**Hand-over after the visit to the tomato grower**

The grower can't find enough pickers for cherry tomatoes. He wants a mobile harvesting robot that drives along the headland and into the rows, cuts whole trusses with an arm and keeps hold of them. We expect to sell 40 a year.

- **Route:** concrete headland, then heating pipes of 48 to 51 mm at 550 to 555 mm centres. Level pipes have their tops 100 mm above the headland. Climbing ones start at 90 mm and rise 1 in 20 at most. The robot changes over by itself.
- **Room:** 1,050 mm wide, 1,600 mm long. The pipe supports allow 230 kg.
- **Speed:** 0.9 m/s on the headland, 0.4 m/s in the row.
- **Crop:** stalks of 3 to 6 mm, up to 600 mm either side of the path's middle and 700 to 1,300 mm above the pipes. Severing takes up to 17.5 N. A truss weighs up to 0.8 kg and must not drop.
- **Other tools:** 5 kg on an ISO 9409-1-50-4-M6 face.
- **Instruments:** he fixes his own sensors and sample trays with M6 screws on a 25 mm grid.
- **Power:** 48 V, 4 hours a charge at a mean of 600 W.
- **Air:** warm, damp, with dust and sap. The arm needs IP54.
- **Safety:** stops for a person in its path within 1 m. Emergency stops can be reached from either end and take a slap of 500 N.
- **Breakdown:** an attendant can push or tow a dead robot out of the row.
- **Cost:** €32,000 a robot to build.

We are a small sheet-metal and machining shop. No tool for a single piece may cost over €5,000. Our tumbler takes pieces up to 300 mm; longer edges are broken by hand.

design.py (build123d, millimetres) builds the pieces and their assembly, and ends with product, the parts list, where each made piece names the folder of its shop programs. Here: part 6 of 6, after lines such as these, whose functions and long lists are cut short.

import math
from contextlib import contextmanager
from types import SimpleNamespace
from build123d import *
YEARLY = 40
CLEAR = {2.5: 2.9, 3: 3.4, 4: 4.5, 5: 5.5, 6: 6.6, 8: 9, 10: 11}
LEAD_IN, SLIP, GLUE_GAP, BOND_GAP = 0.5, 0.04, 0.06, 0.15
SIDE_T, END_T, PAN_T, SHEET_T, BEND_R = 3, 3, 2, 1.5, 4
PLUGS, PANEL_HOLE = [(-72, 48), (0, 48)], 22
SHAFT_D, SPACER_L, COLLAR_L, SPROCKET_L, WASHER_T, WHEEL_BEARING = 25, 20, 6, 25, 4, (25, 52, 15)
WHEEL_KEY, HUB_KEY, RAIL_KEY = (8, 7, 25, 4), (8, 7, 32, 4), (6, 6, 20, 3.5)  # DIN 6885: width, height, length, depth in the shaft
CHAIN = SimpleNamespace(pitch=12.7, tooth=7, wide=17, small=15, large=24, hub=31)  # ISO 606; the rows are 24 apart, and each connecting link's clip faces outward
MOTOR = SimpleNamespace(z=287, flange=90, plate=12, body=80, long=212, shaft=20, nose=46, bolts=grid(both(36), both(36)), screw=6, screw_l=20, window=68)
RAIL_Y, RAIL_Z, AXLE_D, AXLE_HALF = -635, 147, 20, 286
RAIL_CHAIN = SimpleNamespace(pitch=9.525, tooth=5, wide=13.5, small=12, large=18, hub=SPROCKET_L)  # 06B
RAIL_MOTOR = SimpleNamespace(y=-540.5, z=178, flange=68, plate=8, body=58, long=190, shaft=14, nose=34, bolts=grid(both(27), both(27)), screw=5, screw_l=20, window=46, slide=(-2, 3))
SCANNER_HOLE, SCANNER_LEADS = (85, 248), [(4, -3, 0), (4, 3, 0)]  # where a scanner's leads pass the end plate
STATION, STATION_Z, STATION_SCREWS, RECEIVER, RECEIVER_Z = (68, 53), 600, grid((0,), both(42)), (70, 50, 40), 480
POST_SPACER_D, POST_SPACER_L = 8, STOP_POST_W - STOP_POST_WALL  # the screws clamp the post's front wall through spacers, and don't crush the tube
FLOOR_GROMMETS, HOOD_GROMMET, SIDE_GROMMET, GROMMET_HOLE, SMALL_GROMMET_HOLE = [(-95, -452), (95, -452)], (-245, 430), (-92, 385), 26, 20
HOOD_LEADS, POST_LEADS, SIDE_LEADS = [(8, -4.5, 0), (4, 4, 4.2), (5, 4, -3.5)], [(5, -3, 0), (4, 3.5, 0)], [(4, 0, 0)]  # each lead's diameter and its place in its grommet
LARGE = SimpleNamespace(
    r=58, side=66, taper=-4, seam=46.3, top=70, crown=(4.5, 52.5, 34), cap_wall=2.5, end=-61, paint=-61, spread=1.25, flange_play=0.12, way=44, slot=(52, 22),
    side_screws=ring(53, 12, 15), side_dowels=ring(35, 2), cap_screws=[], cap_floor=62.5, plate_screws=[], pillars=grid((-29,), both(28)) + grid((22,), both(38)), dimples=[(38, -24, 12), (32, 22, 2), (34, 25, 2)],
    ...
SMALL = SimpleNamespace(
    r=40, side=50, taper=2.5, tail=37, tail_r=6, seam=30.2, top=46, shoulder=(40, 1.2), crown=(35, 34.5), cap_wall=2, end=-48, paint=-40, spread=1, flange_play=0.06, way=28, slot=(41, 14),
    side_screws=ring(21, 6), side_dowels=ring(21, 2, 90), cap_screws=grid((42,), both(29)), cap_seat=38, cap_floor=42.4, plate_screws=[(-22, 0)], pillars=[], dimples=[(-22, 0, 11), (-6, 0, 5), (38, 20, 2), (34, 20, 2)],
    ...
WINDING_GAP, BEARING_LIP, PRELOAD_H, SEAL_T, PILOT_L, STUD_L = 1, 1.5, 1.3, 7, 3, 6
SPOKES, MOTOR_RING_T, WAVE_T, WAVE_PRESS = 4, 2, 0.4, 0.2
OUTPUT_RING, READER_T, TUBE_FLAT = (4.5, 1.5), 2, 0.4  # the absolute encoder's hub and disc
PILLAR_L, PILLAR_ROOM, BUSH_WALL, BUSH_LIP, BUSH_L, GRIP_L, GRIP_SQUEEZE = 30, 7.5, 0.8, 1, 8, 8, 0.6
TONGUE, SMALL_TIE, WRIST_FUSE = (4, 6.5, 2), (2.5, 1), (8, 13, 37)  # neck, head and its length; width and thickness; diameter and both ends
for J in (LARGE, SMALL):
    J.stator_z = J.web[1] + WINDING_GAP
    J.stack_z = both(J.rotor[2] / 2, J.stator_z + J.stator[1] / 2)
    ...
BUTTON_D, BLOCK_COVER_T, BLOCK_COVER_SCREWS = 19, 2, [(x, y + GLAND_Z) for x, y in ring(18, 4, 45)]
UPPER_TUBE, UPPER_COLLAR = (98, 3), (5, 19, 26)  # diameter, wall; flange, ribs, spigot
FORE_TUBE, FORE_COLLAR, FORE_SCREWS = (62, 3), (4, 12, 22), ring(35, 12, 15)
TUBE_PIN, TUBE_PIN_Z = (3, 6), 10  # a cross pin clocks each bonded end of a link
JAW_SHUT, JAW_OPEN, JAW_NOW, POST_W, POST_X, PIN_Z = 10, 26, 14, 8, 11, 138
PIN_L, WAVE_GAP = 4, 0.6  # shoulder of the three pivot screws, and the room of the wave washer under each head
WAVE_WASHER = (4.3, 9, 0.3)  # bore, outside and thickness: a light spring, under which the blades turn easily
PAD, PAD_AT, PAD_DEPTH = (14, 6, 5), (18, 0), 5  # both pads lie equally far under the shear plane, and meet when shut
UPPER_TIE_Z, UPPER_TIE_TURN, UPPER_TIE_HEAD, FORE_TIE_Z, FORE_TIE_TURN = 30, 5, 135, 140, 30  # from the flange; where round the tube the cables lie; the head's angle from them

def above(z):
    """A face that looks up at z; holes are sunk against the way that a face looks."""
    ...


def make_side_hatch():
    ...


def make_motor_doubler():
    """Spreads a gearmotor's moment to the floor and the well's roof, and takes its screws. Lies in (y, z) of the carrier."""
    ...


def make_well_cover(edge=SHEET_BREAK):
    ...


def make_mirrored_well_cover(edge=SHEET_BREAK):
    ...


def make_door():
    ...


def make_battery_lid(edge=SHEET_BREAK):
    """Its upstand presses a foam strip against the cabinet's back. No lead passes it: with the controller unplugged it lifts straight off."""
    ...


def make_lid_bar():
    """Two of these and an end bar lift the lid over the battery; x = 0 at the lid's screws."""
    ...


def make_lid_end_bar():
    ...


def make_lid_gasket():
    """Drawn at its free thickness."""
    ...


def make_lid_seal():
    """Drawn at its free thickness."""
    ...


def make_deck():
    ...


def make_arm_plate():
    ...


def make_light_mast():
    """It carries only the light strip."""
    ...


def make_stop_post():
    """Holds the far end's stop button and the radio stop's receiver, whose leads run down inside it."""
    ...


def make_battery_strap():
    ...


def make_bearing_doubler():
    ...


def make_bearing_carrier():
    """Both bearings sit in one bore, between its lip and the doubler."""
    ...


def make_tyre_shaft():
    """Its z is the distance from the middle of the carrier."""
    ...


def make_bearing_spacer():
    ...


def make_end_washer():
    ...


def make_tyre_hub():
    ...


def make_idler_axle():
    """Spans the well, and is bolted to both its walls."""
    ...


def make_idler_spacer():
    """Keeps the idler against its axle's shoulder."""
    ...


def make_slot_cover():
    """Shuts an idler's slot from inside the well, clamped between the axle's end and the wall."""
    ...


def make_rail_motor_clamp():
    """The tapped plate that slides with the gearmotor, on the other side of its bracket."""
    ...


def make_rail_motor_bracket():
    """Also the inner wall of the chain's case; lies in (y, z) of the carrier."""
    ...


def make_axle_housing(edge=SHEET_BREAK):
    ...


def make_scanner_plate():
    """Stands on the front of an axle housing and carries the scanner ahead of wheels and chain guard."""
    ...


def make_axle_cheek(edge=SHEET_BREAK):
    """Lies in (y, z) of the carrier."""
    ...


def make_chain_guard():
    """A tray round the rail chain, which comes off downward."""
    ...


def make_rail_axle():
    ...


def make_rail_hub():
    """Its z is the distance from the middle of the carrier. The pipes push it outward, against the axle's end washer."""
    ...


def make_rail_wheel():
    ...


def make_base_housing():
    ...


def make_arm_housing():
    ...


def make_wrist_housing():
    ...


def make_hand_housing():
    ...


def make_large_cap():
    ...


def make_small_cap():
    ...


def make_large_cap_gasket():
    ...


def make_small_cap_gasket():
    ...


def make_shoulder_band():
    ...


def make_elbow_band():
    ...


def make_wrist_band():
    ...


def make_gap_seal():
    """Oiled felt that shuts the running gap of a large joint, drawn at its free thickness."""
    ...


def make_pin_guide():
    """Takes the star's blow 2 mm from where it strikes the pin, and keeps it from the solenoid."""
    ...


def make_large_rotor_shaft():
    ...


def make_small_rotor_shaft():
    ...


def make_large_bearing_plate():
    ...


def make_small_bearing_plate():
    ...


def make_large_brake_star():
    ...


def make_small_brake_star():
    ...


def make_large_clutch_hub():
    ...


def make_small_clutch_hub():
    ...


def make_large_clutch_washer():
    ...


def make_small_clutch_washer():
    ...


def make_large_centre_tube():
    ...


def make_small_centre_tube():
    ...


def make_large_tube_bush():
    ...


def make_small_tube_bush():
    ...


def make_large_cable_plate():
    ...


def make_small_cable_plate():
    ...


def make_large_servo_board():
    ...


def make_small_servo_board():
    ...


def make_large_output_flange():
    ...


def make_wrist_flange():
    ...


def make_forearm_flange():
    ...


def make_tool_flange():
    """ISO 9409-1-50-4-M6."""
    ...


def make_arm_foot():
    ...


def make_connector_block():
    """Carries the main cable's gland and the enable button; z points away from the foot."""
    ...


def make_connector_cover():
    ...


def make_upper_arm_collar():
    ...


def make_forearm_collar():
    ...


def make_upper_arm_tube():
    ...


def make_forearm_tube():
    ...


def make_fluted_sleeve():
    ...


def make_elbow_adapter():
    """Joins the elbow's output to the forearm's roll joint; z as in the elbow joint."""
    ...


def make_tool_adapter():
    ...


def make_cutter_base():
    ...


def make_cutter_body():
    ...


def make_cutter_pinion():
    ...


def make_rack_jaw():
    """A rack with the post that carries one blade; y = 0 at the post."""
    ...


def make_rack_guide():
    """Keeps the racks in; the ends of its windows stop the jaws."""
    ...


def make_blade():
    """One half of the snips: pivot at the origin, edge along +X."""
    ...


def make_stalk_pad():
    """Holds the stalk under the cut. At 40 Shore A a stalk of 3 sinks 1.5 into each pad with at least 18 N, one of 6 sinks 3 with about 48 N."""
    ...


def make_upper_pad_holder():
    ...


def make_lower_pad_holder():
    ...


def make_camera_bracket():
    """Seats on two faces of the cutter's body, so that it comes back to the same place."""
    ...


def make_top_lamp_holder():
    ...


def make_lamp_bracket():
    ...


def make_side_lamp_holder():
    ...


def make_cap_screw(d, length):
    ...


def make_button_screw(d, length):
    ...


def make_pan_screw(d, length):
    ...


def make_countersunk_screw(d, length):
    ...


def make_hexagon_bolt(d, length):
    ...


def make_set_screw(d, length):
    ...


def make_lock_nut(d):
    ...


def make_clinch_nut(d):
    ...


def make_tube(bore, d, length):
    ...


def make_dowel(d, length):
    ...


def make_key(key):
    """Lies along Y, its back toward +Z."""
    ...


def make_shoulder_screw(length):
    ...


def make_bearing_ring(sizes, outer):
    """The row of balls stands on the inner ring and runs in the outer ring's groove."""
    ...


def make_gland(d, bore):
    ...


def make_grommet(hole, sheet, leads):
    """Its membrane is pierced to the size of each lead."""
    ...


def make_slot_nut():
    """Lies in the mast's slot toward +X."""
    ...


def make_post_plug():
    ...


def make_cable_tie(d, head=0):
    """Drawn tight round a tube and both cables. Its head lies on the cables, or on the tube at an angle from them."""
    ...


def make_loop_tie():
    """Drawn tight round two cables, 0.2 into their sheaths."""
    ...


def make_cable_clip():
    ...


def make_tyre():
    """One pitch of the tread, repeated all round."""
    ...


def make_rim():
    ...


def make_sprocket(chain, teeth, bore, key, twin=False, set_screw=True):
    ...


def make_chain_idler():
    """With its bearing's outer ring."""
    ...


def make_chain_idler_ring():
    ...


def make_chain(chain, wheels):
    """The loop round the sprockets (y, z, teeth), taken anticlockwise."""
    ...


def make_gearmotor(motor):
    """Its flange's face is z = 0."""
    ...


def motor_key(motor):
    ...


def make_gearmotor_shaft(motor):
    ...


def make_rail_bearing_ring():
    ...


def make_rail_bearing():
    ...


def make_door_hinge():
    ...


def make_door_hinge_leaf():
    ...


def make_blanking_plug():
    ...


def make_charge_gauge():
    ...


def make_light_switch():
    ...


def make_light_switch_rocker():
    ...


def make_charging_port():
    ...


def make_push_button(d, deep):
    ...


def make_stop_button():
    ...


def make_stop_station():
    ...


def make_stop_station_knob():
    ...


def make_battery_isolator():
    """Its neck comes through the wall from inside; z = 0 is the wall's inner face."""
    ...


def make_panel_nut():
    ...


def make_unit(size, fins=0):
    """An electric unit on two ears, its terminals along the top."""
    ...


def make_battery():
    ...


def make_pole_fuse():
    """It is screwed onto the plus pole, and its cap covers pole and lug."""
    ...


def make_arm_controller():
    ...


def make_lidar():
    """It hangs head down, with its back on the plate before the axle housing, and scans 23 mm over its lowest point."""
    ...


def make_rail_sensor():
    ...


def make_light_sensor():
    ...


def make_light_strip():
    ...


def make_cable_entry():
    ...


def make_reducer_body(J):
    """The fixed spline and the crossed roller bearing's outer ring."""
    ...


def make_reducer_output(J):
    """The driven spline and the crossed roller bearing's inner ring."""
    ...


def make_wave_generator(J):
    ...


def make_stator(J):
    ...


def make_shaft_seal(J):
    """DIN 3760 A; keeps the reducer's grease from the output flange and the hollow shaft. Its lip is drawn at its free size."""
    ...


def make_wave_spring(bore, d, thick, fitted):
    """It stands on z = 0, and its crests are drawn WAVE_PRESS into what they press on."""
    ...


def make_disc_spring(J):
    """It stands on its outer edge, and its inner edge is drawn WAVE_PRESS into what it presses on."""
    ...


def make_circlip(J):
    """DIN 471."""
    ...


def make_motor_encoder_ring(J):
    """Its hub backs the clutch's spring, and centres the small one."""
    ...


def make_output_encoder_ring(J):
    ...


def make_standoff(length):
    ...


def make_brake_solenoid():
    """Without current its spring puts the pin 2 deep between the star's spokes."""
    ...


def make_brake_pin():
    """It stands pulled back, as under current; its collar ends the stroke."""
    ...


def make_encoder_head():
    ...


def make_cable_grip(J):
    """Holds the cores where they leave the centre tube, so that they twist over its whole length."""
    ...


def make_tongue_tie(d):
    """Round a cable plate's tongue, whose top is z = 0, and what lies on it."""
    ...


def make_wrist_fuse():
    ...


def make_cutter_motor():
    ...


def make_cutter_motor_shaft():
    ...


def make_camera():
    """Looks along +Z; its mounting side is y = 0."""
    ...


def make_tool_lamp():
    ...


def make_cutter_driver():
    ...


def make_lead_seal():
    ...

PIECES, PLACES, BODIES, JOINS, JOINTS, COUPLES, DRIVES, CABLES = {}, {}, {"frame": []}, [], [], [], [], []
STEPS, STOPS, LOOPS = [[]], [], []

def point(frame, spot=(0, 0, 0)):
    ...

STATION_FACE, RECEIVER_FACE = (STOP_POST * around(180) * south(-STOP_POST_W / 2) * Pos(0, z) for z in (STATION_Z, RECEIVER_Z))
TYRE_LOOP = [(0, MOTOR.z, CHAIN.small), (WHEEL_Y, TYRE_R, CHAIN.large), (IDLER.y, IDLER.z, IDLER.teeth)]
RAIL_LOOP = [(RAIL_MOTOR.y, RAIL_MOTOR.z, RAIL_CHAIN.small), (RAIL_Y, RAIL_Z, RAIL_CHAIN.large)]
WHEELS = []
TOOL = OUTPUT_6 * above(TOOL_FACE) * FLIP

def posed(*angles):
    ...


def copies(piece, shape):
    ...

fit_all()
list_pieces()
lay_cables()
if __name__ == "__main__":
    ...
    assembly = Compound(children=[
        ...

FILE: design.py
        *copies("Motor doubler", make_motor_doubler()),  # Motor doubler
        *copies("Tyre gearmotor", make_gearmotor(MOTOR)),  # Tyre gearmotor
        *copies("Tyre gearmotor shaft", make_gearmotor_shaft(MOTOR)),  # Tyre gearmotor shaft
        *copies("Twin sprocket", make_sprocket(CHAIN, CHAIN.small, MOTOR.shaft, motor_key(MOTOR), twin=True)),  # Twin sprocket
        *copies("Bearing doubler", make_bearing_doubler()),  # Bearing doubler
        *copies("Bearing carrier", make_bearing_carrier()),  # Bearing carrier
        *copies("Bearing 6205 outer", make_bearing_ring(WHEEL_BEARING, True)),  # Bearing 6205 outer
        *copies("Bearing 6205 inner", make_bearing_ring(WHEEL_BEARING, False)),  # Bearing 6205 inner
        *copies("Bearing spacer", make_bearing_spacer()),  # Bearing spacer
        *copies("Tyre shaft", make_tyre_shaft()),  # Tyre shaft
        *copies("Key 8x7x25", make_key(WHEEL_KEY)),  # Key 8x7x25
        *copies("Key 8x7x32", make_key(HUB_KEY)),  # Key 8x7x32
        *copies("Tyre sprocket", make_sprocket(CHAIN, CHAIN.large, SHAFT_D, WHEEL_KEY, set_screw=False)),  # Tyre sprocket
        *copies("Tyre hub", make_tyre_hub()),  # Tyre hub
        *copies("End washer", make_end_washer()),  # End washer
        *copies("Tyre", make_tyre()),  # Tyre
        *copies("Rim", make_rim()),  # Rim
        *copies("Tyre chain", make_chain(CHAIN, TYRE_LOOP)),  # Tyre chain
        *copies("Idler axle", make_idler_axle()),  # Idler axle
        *copies("Idler spacer", make_idler_spacer()),  # Idler spacer
        *copies("Slot cover", make_slot_cover()),  # Slot cover
        *copies("Chain idler", make_chain_idler()),  # Chain idler
        *copies("Chain idler ring", make_chain_idler_ring()),  # Chain idler ring
        *copies("Well cover", make_well_cover()),  # Well cover
        *copies("Mirrored well cover", make_mirrored_well_cover()),  # Mirrored well cover
        *copies("Axle housing", make_axle_housing()),  # Axle housing
        *copies("Scanner plate", make_scanner_plate()),  # Scanner plate
        *copies("Axle cheek", make_axle_cheek()),  # Axle cheek
        *copies("Rail motor bracket", make_rail_motor_bracket()),  # Rail motor bracket
        *copies("Rail motor clamp", make_rail_motor_clamp()),  # Rail motor clamp
        *copies("Rail gearmotor", make_gearmotor(RAIL_MOTOR)),  # Rail gearmotor
        *copies("Rail gearmotor shaft", make_gearmotor_shaft(RAIL_MOTOR)),  # Rail gearmotor shaft
        *copies("Rail motor sprocket", make_sprocket(RAIL_CHAIN, RAIL_CHAIN.small, RAIL_MOTOR.shaft, motor_key(RAIL_MOTOR))),  # Rail motor sprocket
        *copies("Rail axle", make_rail_axle()),  # Rail axle
        *copies("Key 6x6x20", make_key(RAIL_KEY)),  # Key 6x6x20
        *copies("Rail axle sprocket", make_sprocket(RAIL_CHAIN, RAIL_CHAIN.large, AXLE_D, RAIL_KEY)),  # Rail axle sprocket
        *copies("Rail bearing", make_rail_bearing()),  # Rail bearing
        *copies("Rail bearing ring", make_rail_bearing_ring()),  # Rail bearing ring
        *copies("Rail hub", make_rail_hub()),  # Rail hub
        *copies("Rail wheel", make_rail_wheel()),  # Rail wheel
        *copies("Rail chain", make_chain(RAIL_CHAIN, RAIL_LOOP)),  # Rail chain
        *copies("Rail sensor", make_rail_sensor()),  # Rail sensor
        *copies("Chain guard", make_chain_guard()),  # Chain guard
        *copies("Battery", make_battery()),  # Battery
        *copies("Pole fuse", make_pole_fuse()),  # Pole fuse
        *copies("Battery strap", make_battery_strap()),  # Battery strap
        *copies("Battery lid", make_battery_lid()),  # Battery lid
        *copies("Lid bar", make_lid_bar()),  # Lid bar
        *copies("Lid end bar", make_lid_end_bar()),  # Lid end bar
        *copies("Lid gasket", make_lid_gasket()),  # Lid gasket
        *copies("Lid seal", make_lid_seal()),  # Lid seal
        *copies("Hood grommet", make_grommet(GROMMET_HOLE, SHEET_T, HOOD_LEADS)),  # Hood grommet
        *copies("Side grommet", make_grommet(SMALL_GROMMET_HOLE, SIDE_T, SIDE_LEADS)),  # Side grommet
        *copies("Post grommet", make_grommet(SMALL_GROMMET_HOLE, END_T, POST_LEADS)),  # Post grommet
        *copies("Scanner grommet", make_grommet(SMALL_GROMMET_HOLE, END_T, SCANNER_LEADS)),  # Scanner grommet
        *copies("Stop post", make_stop_post()),  # Stop post
        *copies("Post plug", make_post_plug()),  # Post plug
        *copies("Post spacer M4", make_tube(CLEAR[4], POST_SPACER_D, POST_SPACER_L)),  # Post spacer M4
        *copies("Post spacer M5", make_tube(CLEAR[5], POST_SPACER_D, POST_SPACER_L)),  # Post spacer M5
        *copies("Stop button", make_stop_button()),  # Stop button
        *copies("Stop station", make_stop_station()),  # Stop station
        *copies("Stop station knob", make_stop_station_knob()),  # Stop station knob
        *copies("Stop receiver", make_unit(RECEIVER)),  # Stop receiver
        *copies("Battery isolator", make_battery_isolator()),  # Battery isolator
        *copies("Panel nut", make_panel_nut()),  # Panel nut
        *copies("Lidar", make_lidar()),  # Lidar
        *copies("Arm controller", make_arm_controller()),  # Arm controller
        *copies("Side hatch", make_side_hatch()),  # Side hatch
        *copies("Cable entry", make_cable_entry()),  # Cable entry
        *copies("Door", make_door()),  # Door
        *copies("Door hinge", make_door_hinge()),  # Door hinge
        *copies("Door hinge leaf", make_door_hinge_leaf()),  # Door hinge leaf
        *copies("Blanking plug", make_blanking_plug()),  # Blanking plug
        *copies("Charge gauge", make_charge_gauge()),  # Charge gauge
        *copies("Light switch", make_light_switch()),  # Light switch
        *copies("Light switch rocker", make_light_switch_rocker()),  # Light switch rocker
        *copies("Charging port", make_charging_port()),  # Charging port
        *copies("Power button", make_push_button(PANEL_HOLE, 30)),  # Power button
        *copies("Deck", make_deck()),  # Deck
        *copies("Arm plate", make_arm_plate()),  # Arm plate
        *copies("Dowel 5x16", make_dowel(5, 16)),  # Dowel 5x16
        *copies("Light sensor", make_light_sensor()),  # Light sensor
        *copies("Cable clip", make_cable_clip()),  # Cable clip
        *copies("Light mast", make_light_mast()),  # Light mast
        *copies("Slot nut", make_slot_nut()),  # Slot nut
        *copies("Light strip", make_light_strip()),  # Light strip
        *copies("Base housing", make_base_housing()),  # Base housing
        *copies("Bearing 6805 outer", make_bearing_ring(LARGE.bearing, True)),  # Bearing 6805 outer
        *copies("Bearing 6805 inner", make_bearing_ring(LARGE.bearing, False)),  # Bearing 6805 inner
        *copies("Large stator", make_stator(LARGE)),  # Large stator
        *copies("Large rotor shaft", make_large_rotor_shaft()),  # Large rotor shaft
        *copies("Large rotor", make_tube(*LARGE.rotor)),  # Large rotor
        *copies("Large bearing plate", make_large_bearing_plate()),  # Large bearing plate
        *copies("Large reducer", make_reducer_body(LARGE)),  # Large reducer
        *copies("Large reducer output", make_reducer_output(LARGE)),  # Large reducer output
        *copies("Large wave generator", make_wave_generator(LARGE)),  # Large wave generator
        *copies("Arm foot", make_arm_foot()),  # Arm foot
        *copies("Large centre tube", make_large_centre_tube()),  # Large centre tube
        *copies("Large tube bush", make_large_tube_bush()),  # Large tube bush
        *copies("Large cable grip", make_cable_grip(LARGE)),  # Large cable grip
        *copies("Large bundle tie", make_tongue_tie(LARGE.cable)),  # Large bundle tie
        *copies("Large clutch hub", make_large_clutch_hub()),  # Large clutch hub
        *copies("Large brake star", make_large_brake_star()),  # Large brake star
        *copies("Large clutch washer", make_large_clutch_washer()),  # Large clutch washer
        *copies("Large clutch spring", make_disc_spring(LARGE)),  # Large clutch spring
        *copies("Large circlip", make_circlip(LARGE)),  # Large circlip
        *copies("Large preload spring", make_wave_spring(LARGE.bearing[1] - 5, LARGE.bearing[1] - 0.4, WAVE_T, PRELOAD_H)),  # Large preload spring
        *copies("Large shaft seal", make_shaft_seal(LARGE)),  # Large shaft seal
        *copies("Bearing 6802 outer", make_bearing_ring(LARGE.guide, True)),  # Bearing 6802 outer
        *copies("Bearing 6802 inner", make_bearing_ring(LARGE.guide, False)),  # Bearing 6802 inner
        *copies("Large motor encoder ring", make_motor_encoder_ring(LARGE)),  # Large motor encoder ring
        *copies("Brake solenoid", make_brake_solenoid()),  # Brake solenoid
        *copies("Brake pin", make_brake_pin()),  # Brake pin
        *copies("Pin guide", make_pin_guide()),  # Pin guide
        *copies("Wrist fuse", make_wrist_fuse()),  # Wrist fuse
        *copies("Fuse tie", make_tongue_tie(WRIST_FUSE[0])),  # Fuse tie
        *copies("Gap seal", make_gap_seal()),  # Gap seal
        *copies("Encoder head", make_encoder_head()),  # Encoder head
        *copies("Large servo board", make_large_servo_board()),  # Large servo board
        *copies("Large output encoder ring", make_output_encoder_ring(LARGE)),  # Large output encoder ring
        *copies("Large cable plate", make_large_cable_plate()),  # Large cable plate
        *copies("Large output encoder", make_tube(LARGE.guide[1] + GLUE_GAP, LARGE.encoder_d + 4, READER_T)),  # Large output encoder
        *copies("Connector block", make_connector_block()),  # Connector block
        *copies("Connector cover", make_connector_cover()),  # Connector cover
        *copies("Gland M20", make_gland(20, 10)),  # Gland M20
        *copies("Enable button", make_push_button(BUTTON_D, 30)),  # Enable button
        *copies("Arm housing", make_arm_housing()),  # Arm housing
        *copies("Large output flange", make_large_output_flange()),  # Large output flange
        *copies("Shoulder band", make_shoulder_band()),  # Shoulder band
        *copies("Upper arm tube", make_upper_arm_tube()),  # Upper arm tube
        *copies("Upper arm collar", make_upper_arm_collar()),  # Upper arm collar
        *copies("Wrist housing", make_wrist_housing()),  # Wrist housing
        *copies("Bearing 6803 outer", make_bearing_ring(SMALL.bearing, True)),  # Bearing 6803 outer
        *copies("Bearing 6803 inner", make_bearing_ring(SMALL.bearing, False)),  # Bearing 6803 inner
        *copies("Small stator", make_stator(SMALL)),  # Small stator
        *copies("Small rotor shaft", make_small_rotor_shaft()),  # Small rotor shaft
        *copies("Small rotor", make_tube(*SMALL.rotor)),  # Small rotor
        *copies("Small bearing plate", make_small_bearing_plate()),  # Small bearing plate
        *copies("Small reducer", make_reducer_body(SMALL)),  # Small reducer
        *copies("Small reducer output", make_reducer_output(SMALL)),  # Small reducer output
        *copies("Small wave generator", make_wave_generator(SMALL)),  # Small wave generator
        *copies("Forearm flange", make_forearm_flange()),  # Forearm flange
        *copies("Small centre tube", make_small_centre_tube()),  # Small centre tube
        *copies("Small tube bush", make_small_tube_bush()),  # Small tube bush
        *copies("Small cable grip", make_cable_grip(SMALL)),  # Small cable grip
        *copies("Small bundle tie", make_tongue_tie(SMALL.cable)),  # Small bundle tie
        *copies("Small clutch hub", make_small_clutch_hub()),  # Small clutch hub
        *copies("Small brake star", make_small_brake_star()),  # Small brake star
        *copies("Small clutch washer", make_small_clutch_washer()),  # Small clutch washer
        *copies("Small clutch spring", make_disc_spring(SMALL)),  # Small clutch spring
        *copies("Small circlip", make_circlip(SMALL)),  # Small circlip
        *copies("Small preload spring", make_wave_spring(SMALL.bearing[1] - 5, SMALL.bearing[1] - 0.4, WAVE_T, PRELOAD_H)),  # Small preload spring
        *copies("Small shaft seal", make_shaft_seal(SMALL)),  # Small shaft seal
        *copies("Bearing 6800 outer", make_bearing_ring(SMALL.guide, True)),  # Bearing 6800 outer
        *copies("Bearing 6800 inner", make_bearing_ring(SMALL.guide, False)),  # Bearing 6800 inner
        *copies("Small motor encoder ring", make_motor_encoder_ring(SMALL)),  # Small motor encoder ring
        *copies("Small servo board", make_small_servo_board()),  # Small servo board
        *copies("Small output encoder ring", make_output_encoder_ring(SMALL)),  # Small output encoder ring
        *copies("Small cable plate", make_small_cable_plate()),  # Small cable plate
        *copies("Small output encoder", make_tube(SMALL.guide[1] + GLUE_GAP, SMALL.encoder_d + 4, READER_T)),  # Small output encoder
        *copies("Dowel 5x12", make_dowel(5, 12)),  # Dowel 5x12
        *copies("Dowel 3x6", make_dowel(*TUBE_PIN)),  # Dowel 3x6
        *copies("Elbow adapter", make_elbow_adapter()),  # Elbow adapter
        *copies("Elbow band", make_elbow_band()),  # Elbow band
        *copies("Wrist flange", make_wrist_flange()),  # Wrist flange
        *copies("Forearm tube", make_forearm_tube()),  # Forearm tube
        *copies("Fluted sleeve", make_fluted_sleeve()),  # Fluted sleeve
        *copies("Forearm collar", make_forearm_collar()),  # Forearm collar
        *copies("Hand housing", make_hand_housing()),  # Hand housing
        *copies("Tool flange", make_tool_flange()),  # Tool flange
        *copies("Large cap gasket", make_large_cap_gasket()),  # Large cap gasket
        *copies("Large cap", make_large_cap()),  # Large cap
        *copies("Wrist band", make_wrist_band()),  # Wrist band
        *copies("Small cap gasket", make_small_cap_gasket()),  # Small cap gasket
        *copies("Small cap", make_small_cap()),  # Small cap
        *copies("Upper arm tie", make_cable_tie(UPPER_TUBE[0], UPPER_TIE_HEAD)),  # Upper arm tie
        *copies("Forearm tie", make_cable_tie(FORE_TUBE[0])),  # Forearm tie
        *copies("Loop tie", make_loop_tie()),  # Loop tie
        *copies("Dowel 6x12", make_dowel(6, 12)),  # Dowel 6x12
        *copies("Tool adapter", make_tool_adapter()),  # Tool adapter
        *copies("Cutter body", make_cutter_body()),  # Cutter body
        *copies("Cutter motor", make_cutter_motor()),  # Cutter motor
        *copies("Cutter motor shaft", make_cutter_motor_shaft()),  # Cutter motor shaft
        *copies("Cutter base", make_cutter_base()),  # Cutter base
        *copies("Cutter pinion", make_cutter_pinion()),  # Cutter pinion
        *copies("Rack jaw", make_rack_jaw()),  # Rack jaw
        *copies("Rack guide", make_rack_guide()),  # Rack guide
        *copies("Blade", make_blade()),  # Blade
        *copies("Stalk pad", make_stalk_pad()),  # Stalk pad
        *copies("Upper pad holder", make_upper_pad_holder()),  # Upper pad holder
        *copies("Lower pad holder", make_lower_pad_holder()),  # Lower pad holder
        *copies("Wave washer M4", make_wave_spring(*WAVE_WASHER, WAVE_GAP)),  # Wave washer M4
        *copies("Washer M3", make_tube(3.2, 7, 0.5)),  # Washer M3
        *copies("Lead seal", make_lead_seal()),  # Lead seal
        *copies("Pivot screw", make_shoulder_screw(PIN_L)),  # Pivot screw
        *copies("Blade screw", make_shoulder_screw(PIN_L)),  # Blade screw
        *copies("Gland M12", make_gland(12, 7)),  # Gland M12
        *copies("Camera bracket", make_camera_bracket()),  # Camera bracket
        *copies("Camera", make_camera()),  # Camera
        *copies("Tool lamp", make_tool_lamp()),  # Tool lamp
        *copies("Lamp bracket", make_lamp_bracket()),  # Lamp bracket
        *copies("Top lamp holder", make_top_lamp_holder()),  # Top lamp holder
        *copies("Side lamp holder", make_side_lamp_holder()),  # Side lamp holder
        *copies("Cutter driver", make_cutter_driver()),  # Cutter driver
        *copies("Clinch nut M4", make_clinch_nut(4)),  # Clinch nut M4
        *copies("Clinch nut M5", make_clinch_nut(5)),  # Clinch nut M5
        *copies("Clinch nut M6", make_clinch_nut(6)),  # Clinch nut M6
        *copies("Lock nut M10", make_lock_nut(10)),  # Lock nut M10
        *copies("Lock nut M3", make_lock_nut(3)),  # Lock nut M3
        *copies("Lock nut M4", make_lock_nut(4)),  # Lock nut M4
        *copies("Lock nut M5", make_lock_nut(5)),  # Lock nut M5
        *copies("Lock nut M8", make_lock_nut(8)),  # Lock nut M8
        *copies("Standoff 10", make_standoff(10)),  # Standoff 10
        *copies("Standoff 11", make_standoff(11)),  # Standoff 11
        *copies("Standoff 15", make_standoff(15)),  # Standoff 15
        *copies("Standoff 30", make_standoff(PILLAR_L)),  # Standoff 30
        *copies("Button screw M2.5x5", make_button_screw(2.5, 5)),  # Button screw M2.5x5
        *copies("Button screw M2.5x6", make_button_screw(2.5, 6)),  # Button screw M2.5x6
        *copies("Button screw M3x10", make_button_screw(3, 10)),  # Button screw M3x10
        *copies("Button screw M3x12", make_button_screw(3, 12)),  # Button screw M3x12
        *copies("Button screw M3x14", make_button_screw(3, 14)),  # Button screw M3x14
        *copies("Button screw M3x16", make_button_screw(3, 16)),  # Button screw M3x16
        *copies("Button screw M3x8", make_button_screw(3, 8)),  # Button screw M3x8
        *copies("Button screw M4x12", make_button_screw(4, 12)),  # Button screw M4x12
        *copies("Button screw M4x40", make_button_screw(4, 40)),  # Button screw M4x40

        *copies("Button screw M5x10", make_button_screw(5, 10)),  # Button screw M5x10
        *copies("Button screw M5x35", make_button_screw(5, 35)),  # Button screw M5x35
        *copies("Button screw M5x40", make_button_screw(5, 40)),  # Button screw M5x40
        *copies("Button screw M5x8", make_button_screw(5, 8)),  # Button screw M5x8
        *copies("Button screw M6x12", make_button_screw(6, 12)),  # Button screw M6x12
        *copies("Button screw M6x16", make_button_screw(6, 16)),  # Button screw M6x16
        *copies("Button screw M6x8", make_button_screw(6, 8)),  # Button screw M6x8
        *copies("Button screw M8x16", make_button_screw(8, 16)),  # Button screw M8x16
        *copies("Cap screw M2.5x5", make_cap_screw(2.5, 5)),  # Cap screw M2.5x5
        *copies("Cap screw M2.5x6", make_cap_screw(2.5, 6)),  # Cap screw M2.5x6
        *copies("Cap screw M3x10", make_cap_screw(3, 10)),  # Cap screw M3x10
        *copies("Cap screw M3x12", make_cap_screw(3, 12)),  # Cap screw M3x12
        *copies("Cap screw M3x16", make_cap_screw(3, 16)),  # Cap screw M3x16
        *copies("Cap screw M3x20", make_cap_screw(3, 20)),  # Cap screw M3x20
        *copies("Cap screw M3x8", make_cap_screw(3, 8)),  # Cap screw M3x8
        *copies("Cap screw M4x12", make_cap_screw(4, 12)),  # Cap screw M4x12
        *copies("Cap screw M4x14", make_cap_screw(4, 14)),  # Cap screw M4x14
        *copies("Cap screw M4x30", make_cap_screw(4, 30)),  # Cap screw M4x30
        *copies("Cap screw M4x8", make_cap_screw(4, 8)),  # Cap screw M4x8
        *copies("Cap screw M5x16", make_cap_screw(5, 16)),  # Cap screw M5x16
        *copies("Cap screw M5x20", make_cap_screw(5, 20)),  # Cap screw M5x20
        *copies("Cap screw M6x10", make_cap_screw(6, 10)),  # Cap screw M6x10
        *copies("Cap screw M6x20", make_cap_screw(6, 20)),  # Cap screw M6x20
        *copies("Countersunk screw M3x10", make_countersunk_screw(3, 10)),  # Countersunk screw M3x10
        *copies("Countersunk screw M3x8", make_countersunk_screw(3, 8)),  # Countersunk screw M3x8
        *copies("Countersunk screw M4x12", make_countersunk_screw(4, 12)),  # Countersunk screw M4x12
        *copies("Hexagon bolt M10x16", make_hexagon_bolt(10, 16)),  # Hexagon bolt M10x16
        *copies("Hexagon bolt M10x30", make_hexagon_bolt(10, 30)),  # Hexagon bolt M10x30
        *copies("Hexagon bolt M6x45", make_hexagon_bolt(6, 45)),  # Hexagon bolt M6x45
        *copies("Hexagon bolt M8x16", make_hexagon_bolt(8, 16)),  # Hexagon bolt M8x16
        *copies("Hexagon bolt M8x20", make_hexagon_bolt(8, 20)),  # Hexagon bolt M8x20
        *copies("Black bolt M8x20", make_hexagon_bolt(8, 20)),  # Black bolt M8x20
        *copies("Pan screw M3x10", make_pan_screw(3, 10)),  # Pan screw M3x10
        *copies("Pan screw M3x6", make_pan_screw(3, 6)),  # Pan screw M3x6
        *copies("Pan screw M3x8", make_pan_screw(3, 8)),  # Pan screw M3x8
        *copies("Pan screw M4x8", make_pan_screw(4, 8)),  # Pan screw M4x8
        *copies("Pan screw M5x12", make_pan_screw(5, 12)),  # Pan screw M5x12
        *copies("Pan screw M5x8", make_pan_screw(5, 8)),  # Pan screw M5x8
        *copies("Set screw M3x4", make_set_screw(3, 4)),  # Set screw M3x4
        *copies("Set screw M5x6", make_set_screw(5, 6)),  # Set screw M5x6
        *copies("Set screw M6x6", make_set_screw(6, 6)),  # Set screw M6x6
        *copies("Set screw M6x8", make_set_screw(6, 8)),  # Set screw M6x8
    ])

    product = {
        "name": "Greenhouse tomato harvesting robot",
        "yearly": YEARLY,
        "pieces": PIECES,
        "bodies": BODIES,
        "joins": JOINS,
        "joints": JOINTS,
        "couples": COUPLES,
        "stops": STOPS,
        "loops": LOOPS,
        "drives": DRIVES,
        "tools": [{"on": "Tool flange-1", "at": point(TOOL), "payload_kg": 5}],
        "rolls": {"along": [0, 1, 0], "wheels": WHEELS, "driven_by": "left near tyre"},
        # Supply: battery 48 V 62.5 Ah > pole fuse 60 A > isolator > main fuse 50 A > contactor 100 A > fused busbar, on 10 mm2 cables; all minus leads meet on the busbar.
        # At each start and reset the safety relay first closes the precharge relay (fuse 5 A, 22 ohm: 2.6 A, and 0.11 s with 5 mF on the bus), and the contactor 1 s later.
        # The contactor's lead brings its mirror contact back to the safety relay, which doesn't reset if it has welded.
        # 48 V rail, 50 A: three wheel drivers of 30 A, the arm controller, 25 A, and the brake chopper, which takes 1.1 kW at 60 V when the battery is full or cut off.
        # Ahead of the contactor: the charging inlet, 15 A, dead behind its blocking diode, on a fuse of 20 A; the gauge, on one of 1 A; and the converter, on one of 10 A.
        # 24 V rail, 10 A, of which 7 A are used, from the converter, which the power button starts. It stays on through a stop.
        # Its branch fuses: computer 5 A, the arm controller's logic and vision computer 5 A, router 1 A, safety relay with receiver, scanners and coils 2 A, and the light strip over its rocker switch 1 A.
        # Each wheel driver feeds one gearmotor, its brake and its encoder over one cable, and takes its commands from the computer over CAN. The three grey cables are the brakes' Bowden cables.
        # Both scanners' data and both rail sensors go to the computer; the light sensor and the camera go to the arm controller, which the network lead joins to the router.
        # To the safety relay go, on two channels each: the stop buttons on the right wall and at the far end, the radio stop that the attendant carries, the brake release's switch,
        # and the scanner at each end, which stops carrier and arm when someone in the path comes within 1.2 m of that end.
        # Stop category 1: the motors brake to a standstill; after 0.5 s the relay opens the contactor, and all brakes close.
        # If the supply fails, each servo board lives on its motor's voltage and brakes it before it drops the pin; should a board fail, star and slip clutch stop the joint from full speed.
        # Arm: 48 V and CAN run from the controller's outlet, fused 12.5 A, through the foot and the centre tubes to six servo boards; the controller and the last board end the bus with 120 ohm.
        # The supply's PTFE cores have 0.5 mm2, the most that the plugs' contacts take: two for each pole, each in its own contact, and one behind the wrist fuse, 6.3 A.
        # Both fuses are time-lag. The controller plans each move within 13 A for the arm and 6.5 A for the wrist; holding still takes under 2 A from the 48 V.
        # In its phases a large motor takes 8 A to hold the payload at full reach and 12 A at its peak, a small one 5 A (r.m.s.); the boards are laid out for these peaks.
        # Each board makes 12, 5 and 3.3 V and has leads to its motor, brake solenoid, incremental and absolute encoder; the enable button goes to the base's board.
        # Each lead fits only its own socket: the bus has 6 ways on a large board and 4 on a small one, the motor 8 and 6; of the signal series, brake 2, button 3, the encoders 4 and 5, programming 6.
        # Cutter: 24 V 2 A and RS-485 run outside the arm to its driver, which feeds its motor and both lamps.
        "cables": CABLES,
        "order": STEPS[0],
        "show": [
            {"move": {"left drive": 150, "right drive": 150, "rail drive": 345, **posed(5, 55, -54, -2, 0, 42), "cutter": 95}, "seconds": 1.4},  # drive on, look for a truss
            {"move": posed(27, 34, -29, -19, -15, 64), "seconds": 0.9},  # reach for its stalk
            {"move": {"cutter": -31}, "seconds": 0.7},  # cut and hold
            {"move": posed(12, 54, -49, -5, -6, 56), "seconds": 0.6},  # draw back
            {"move": posed(45, 81, -56, 41, 27, 34), "seconds": 1},  # swing over the deck
            {"move": {"cutter": 60}, "seconds": 0.5},  # let go
            {"move": {**posed(0, 0, 0, 0, 0, 0), "cutter": 0}, "seconds": 1.3}],
        "spec": {"grams": 189000, "volts": 48, "watts": 600, "run_hours": 4, "mates": [["Tool flange-1", "PCD 50"]],
                 "loads": [{"on": "Stop station knob-1", "newtons": 500, "way": [0, -1, 0], "at": point(STATION_FACE * above(STATION[1]))}],  # a slap in panic
                 "work": [{"drive": "cutter", "by": "motor", "out": "upper jaw", "travel": JAW_OPEN - JAW_SHUT, "newtons": 40, "rated": 700},
                          {"drive": "cutter", "by": "motor", "out": "upper blade", "travel": 19, "newtons": 2 * 48 * PAD_AT[0], "rated": 700}]},  # 48 N between the pads
    }
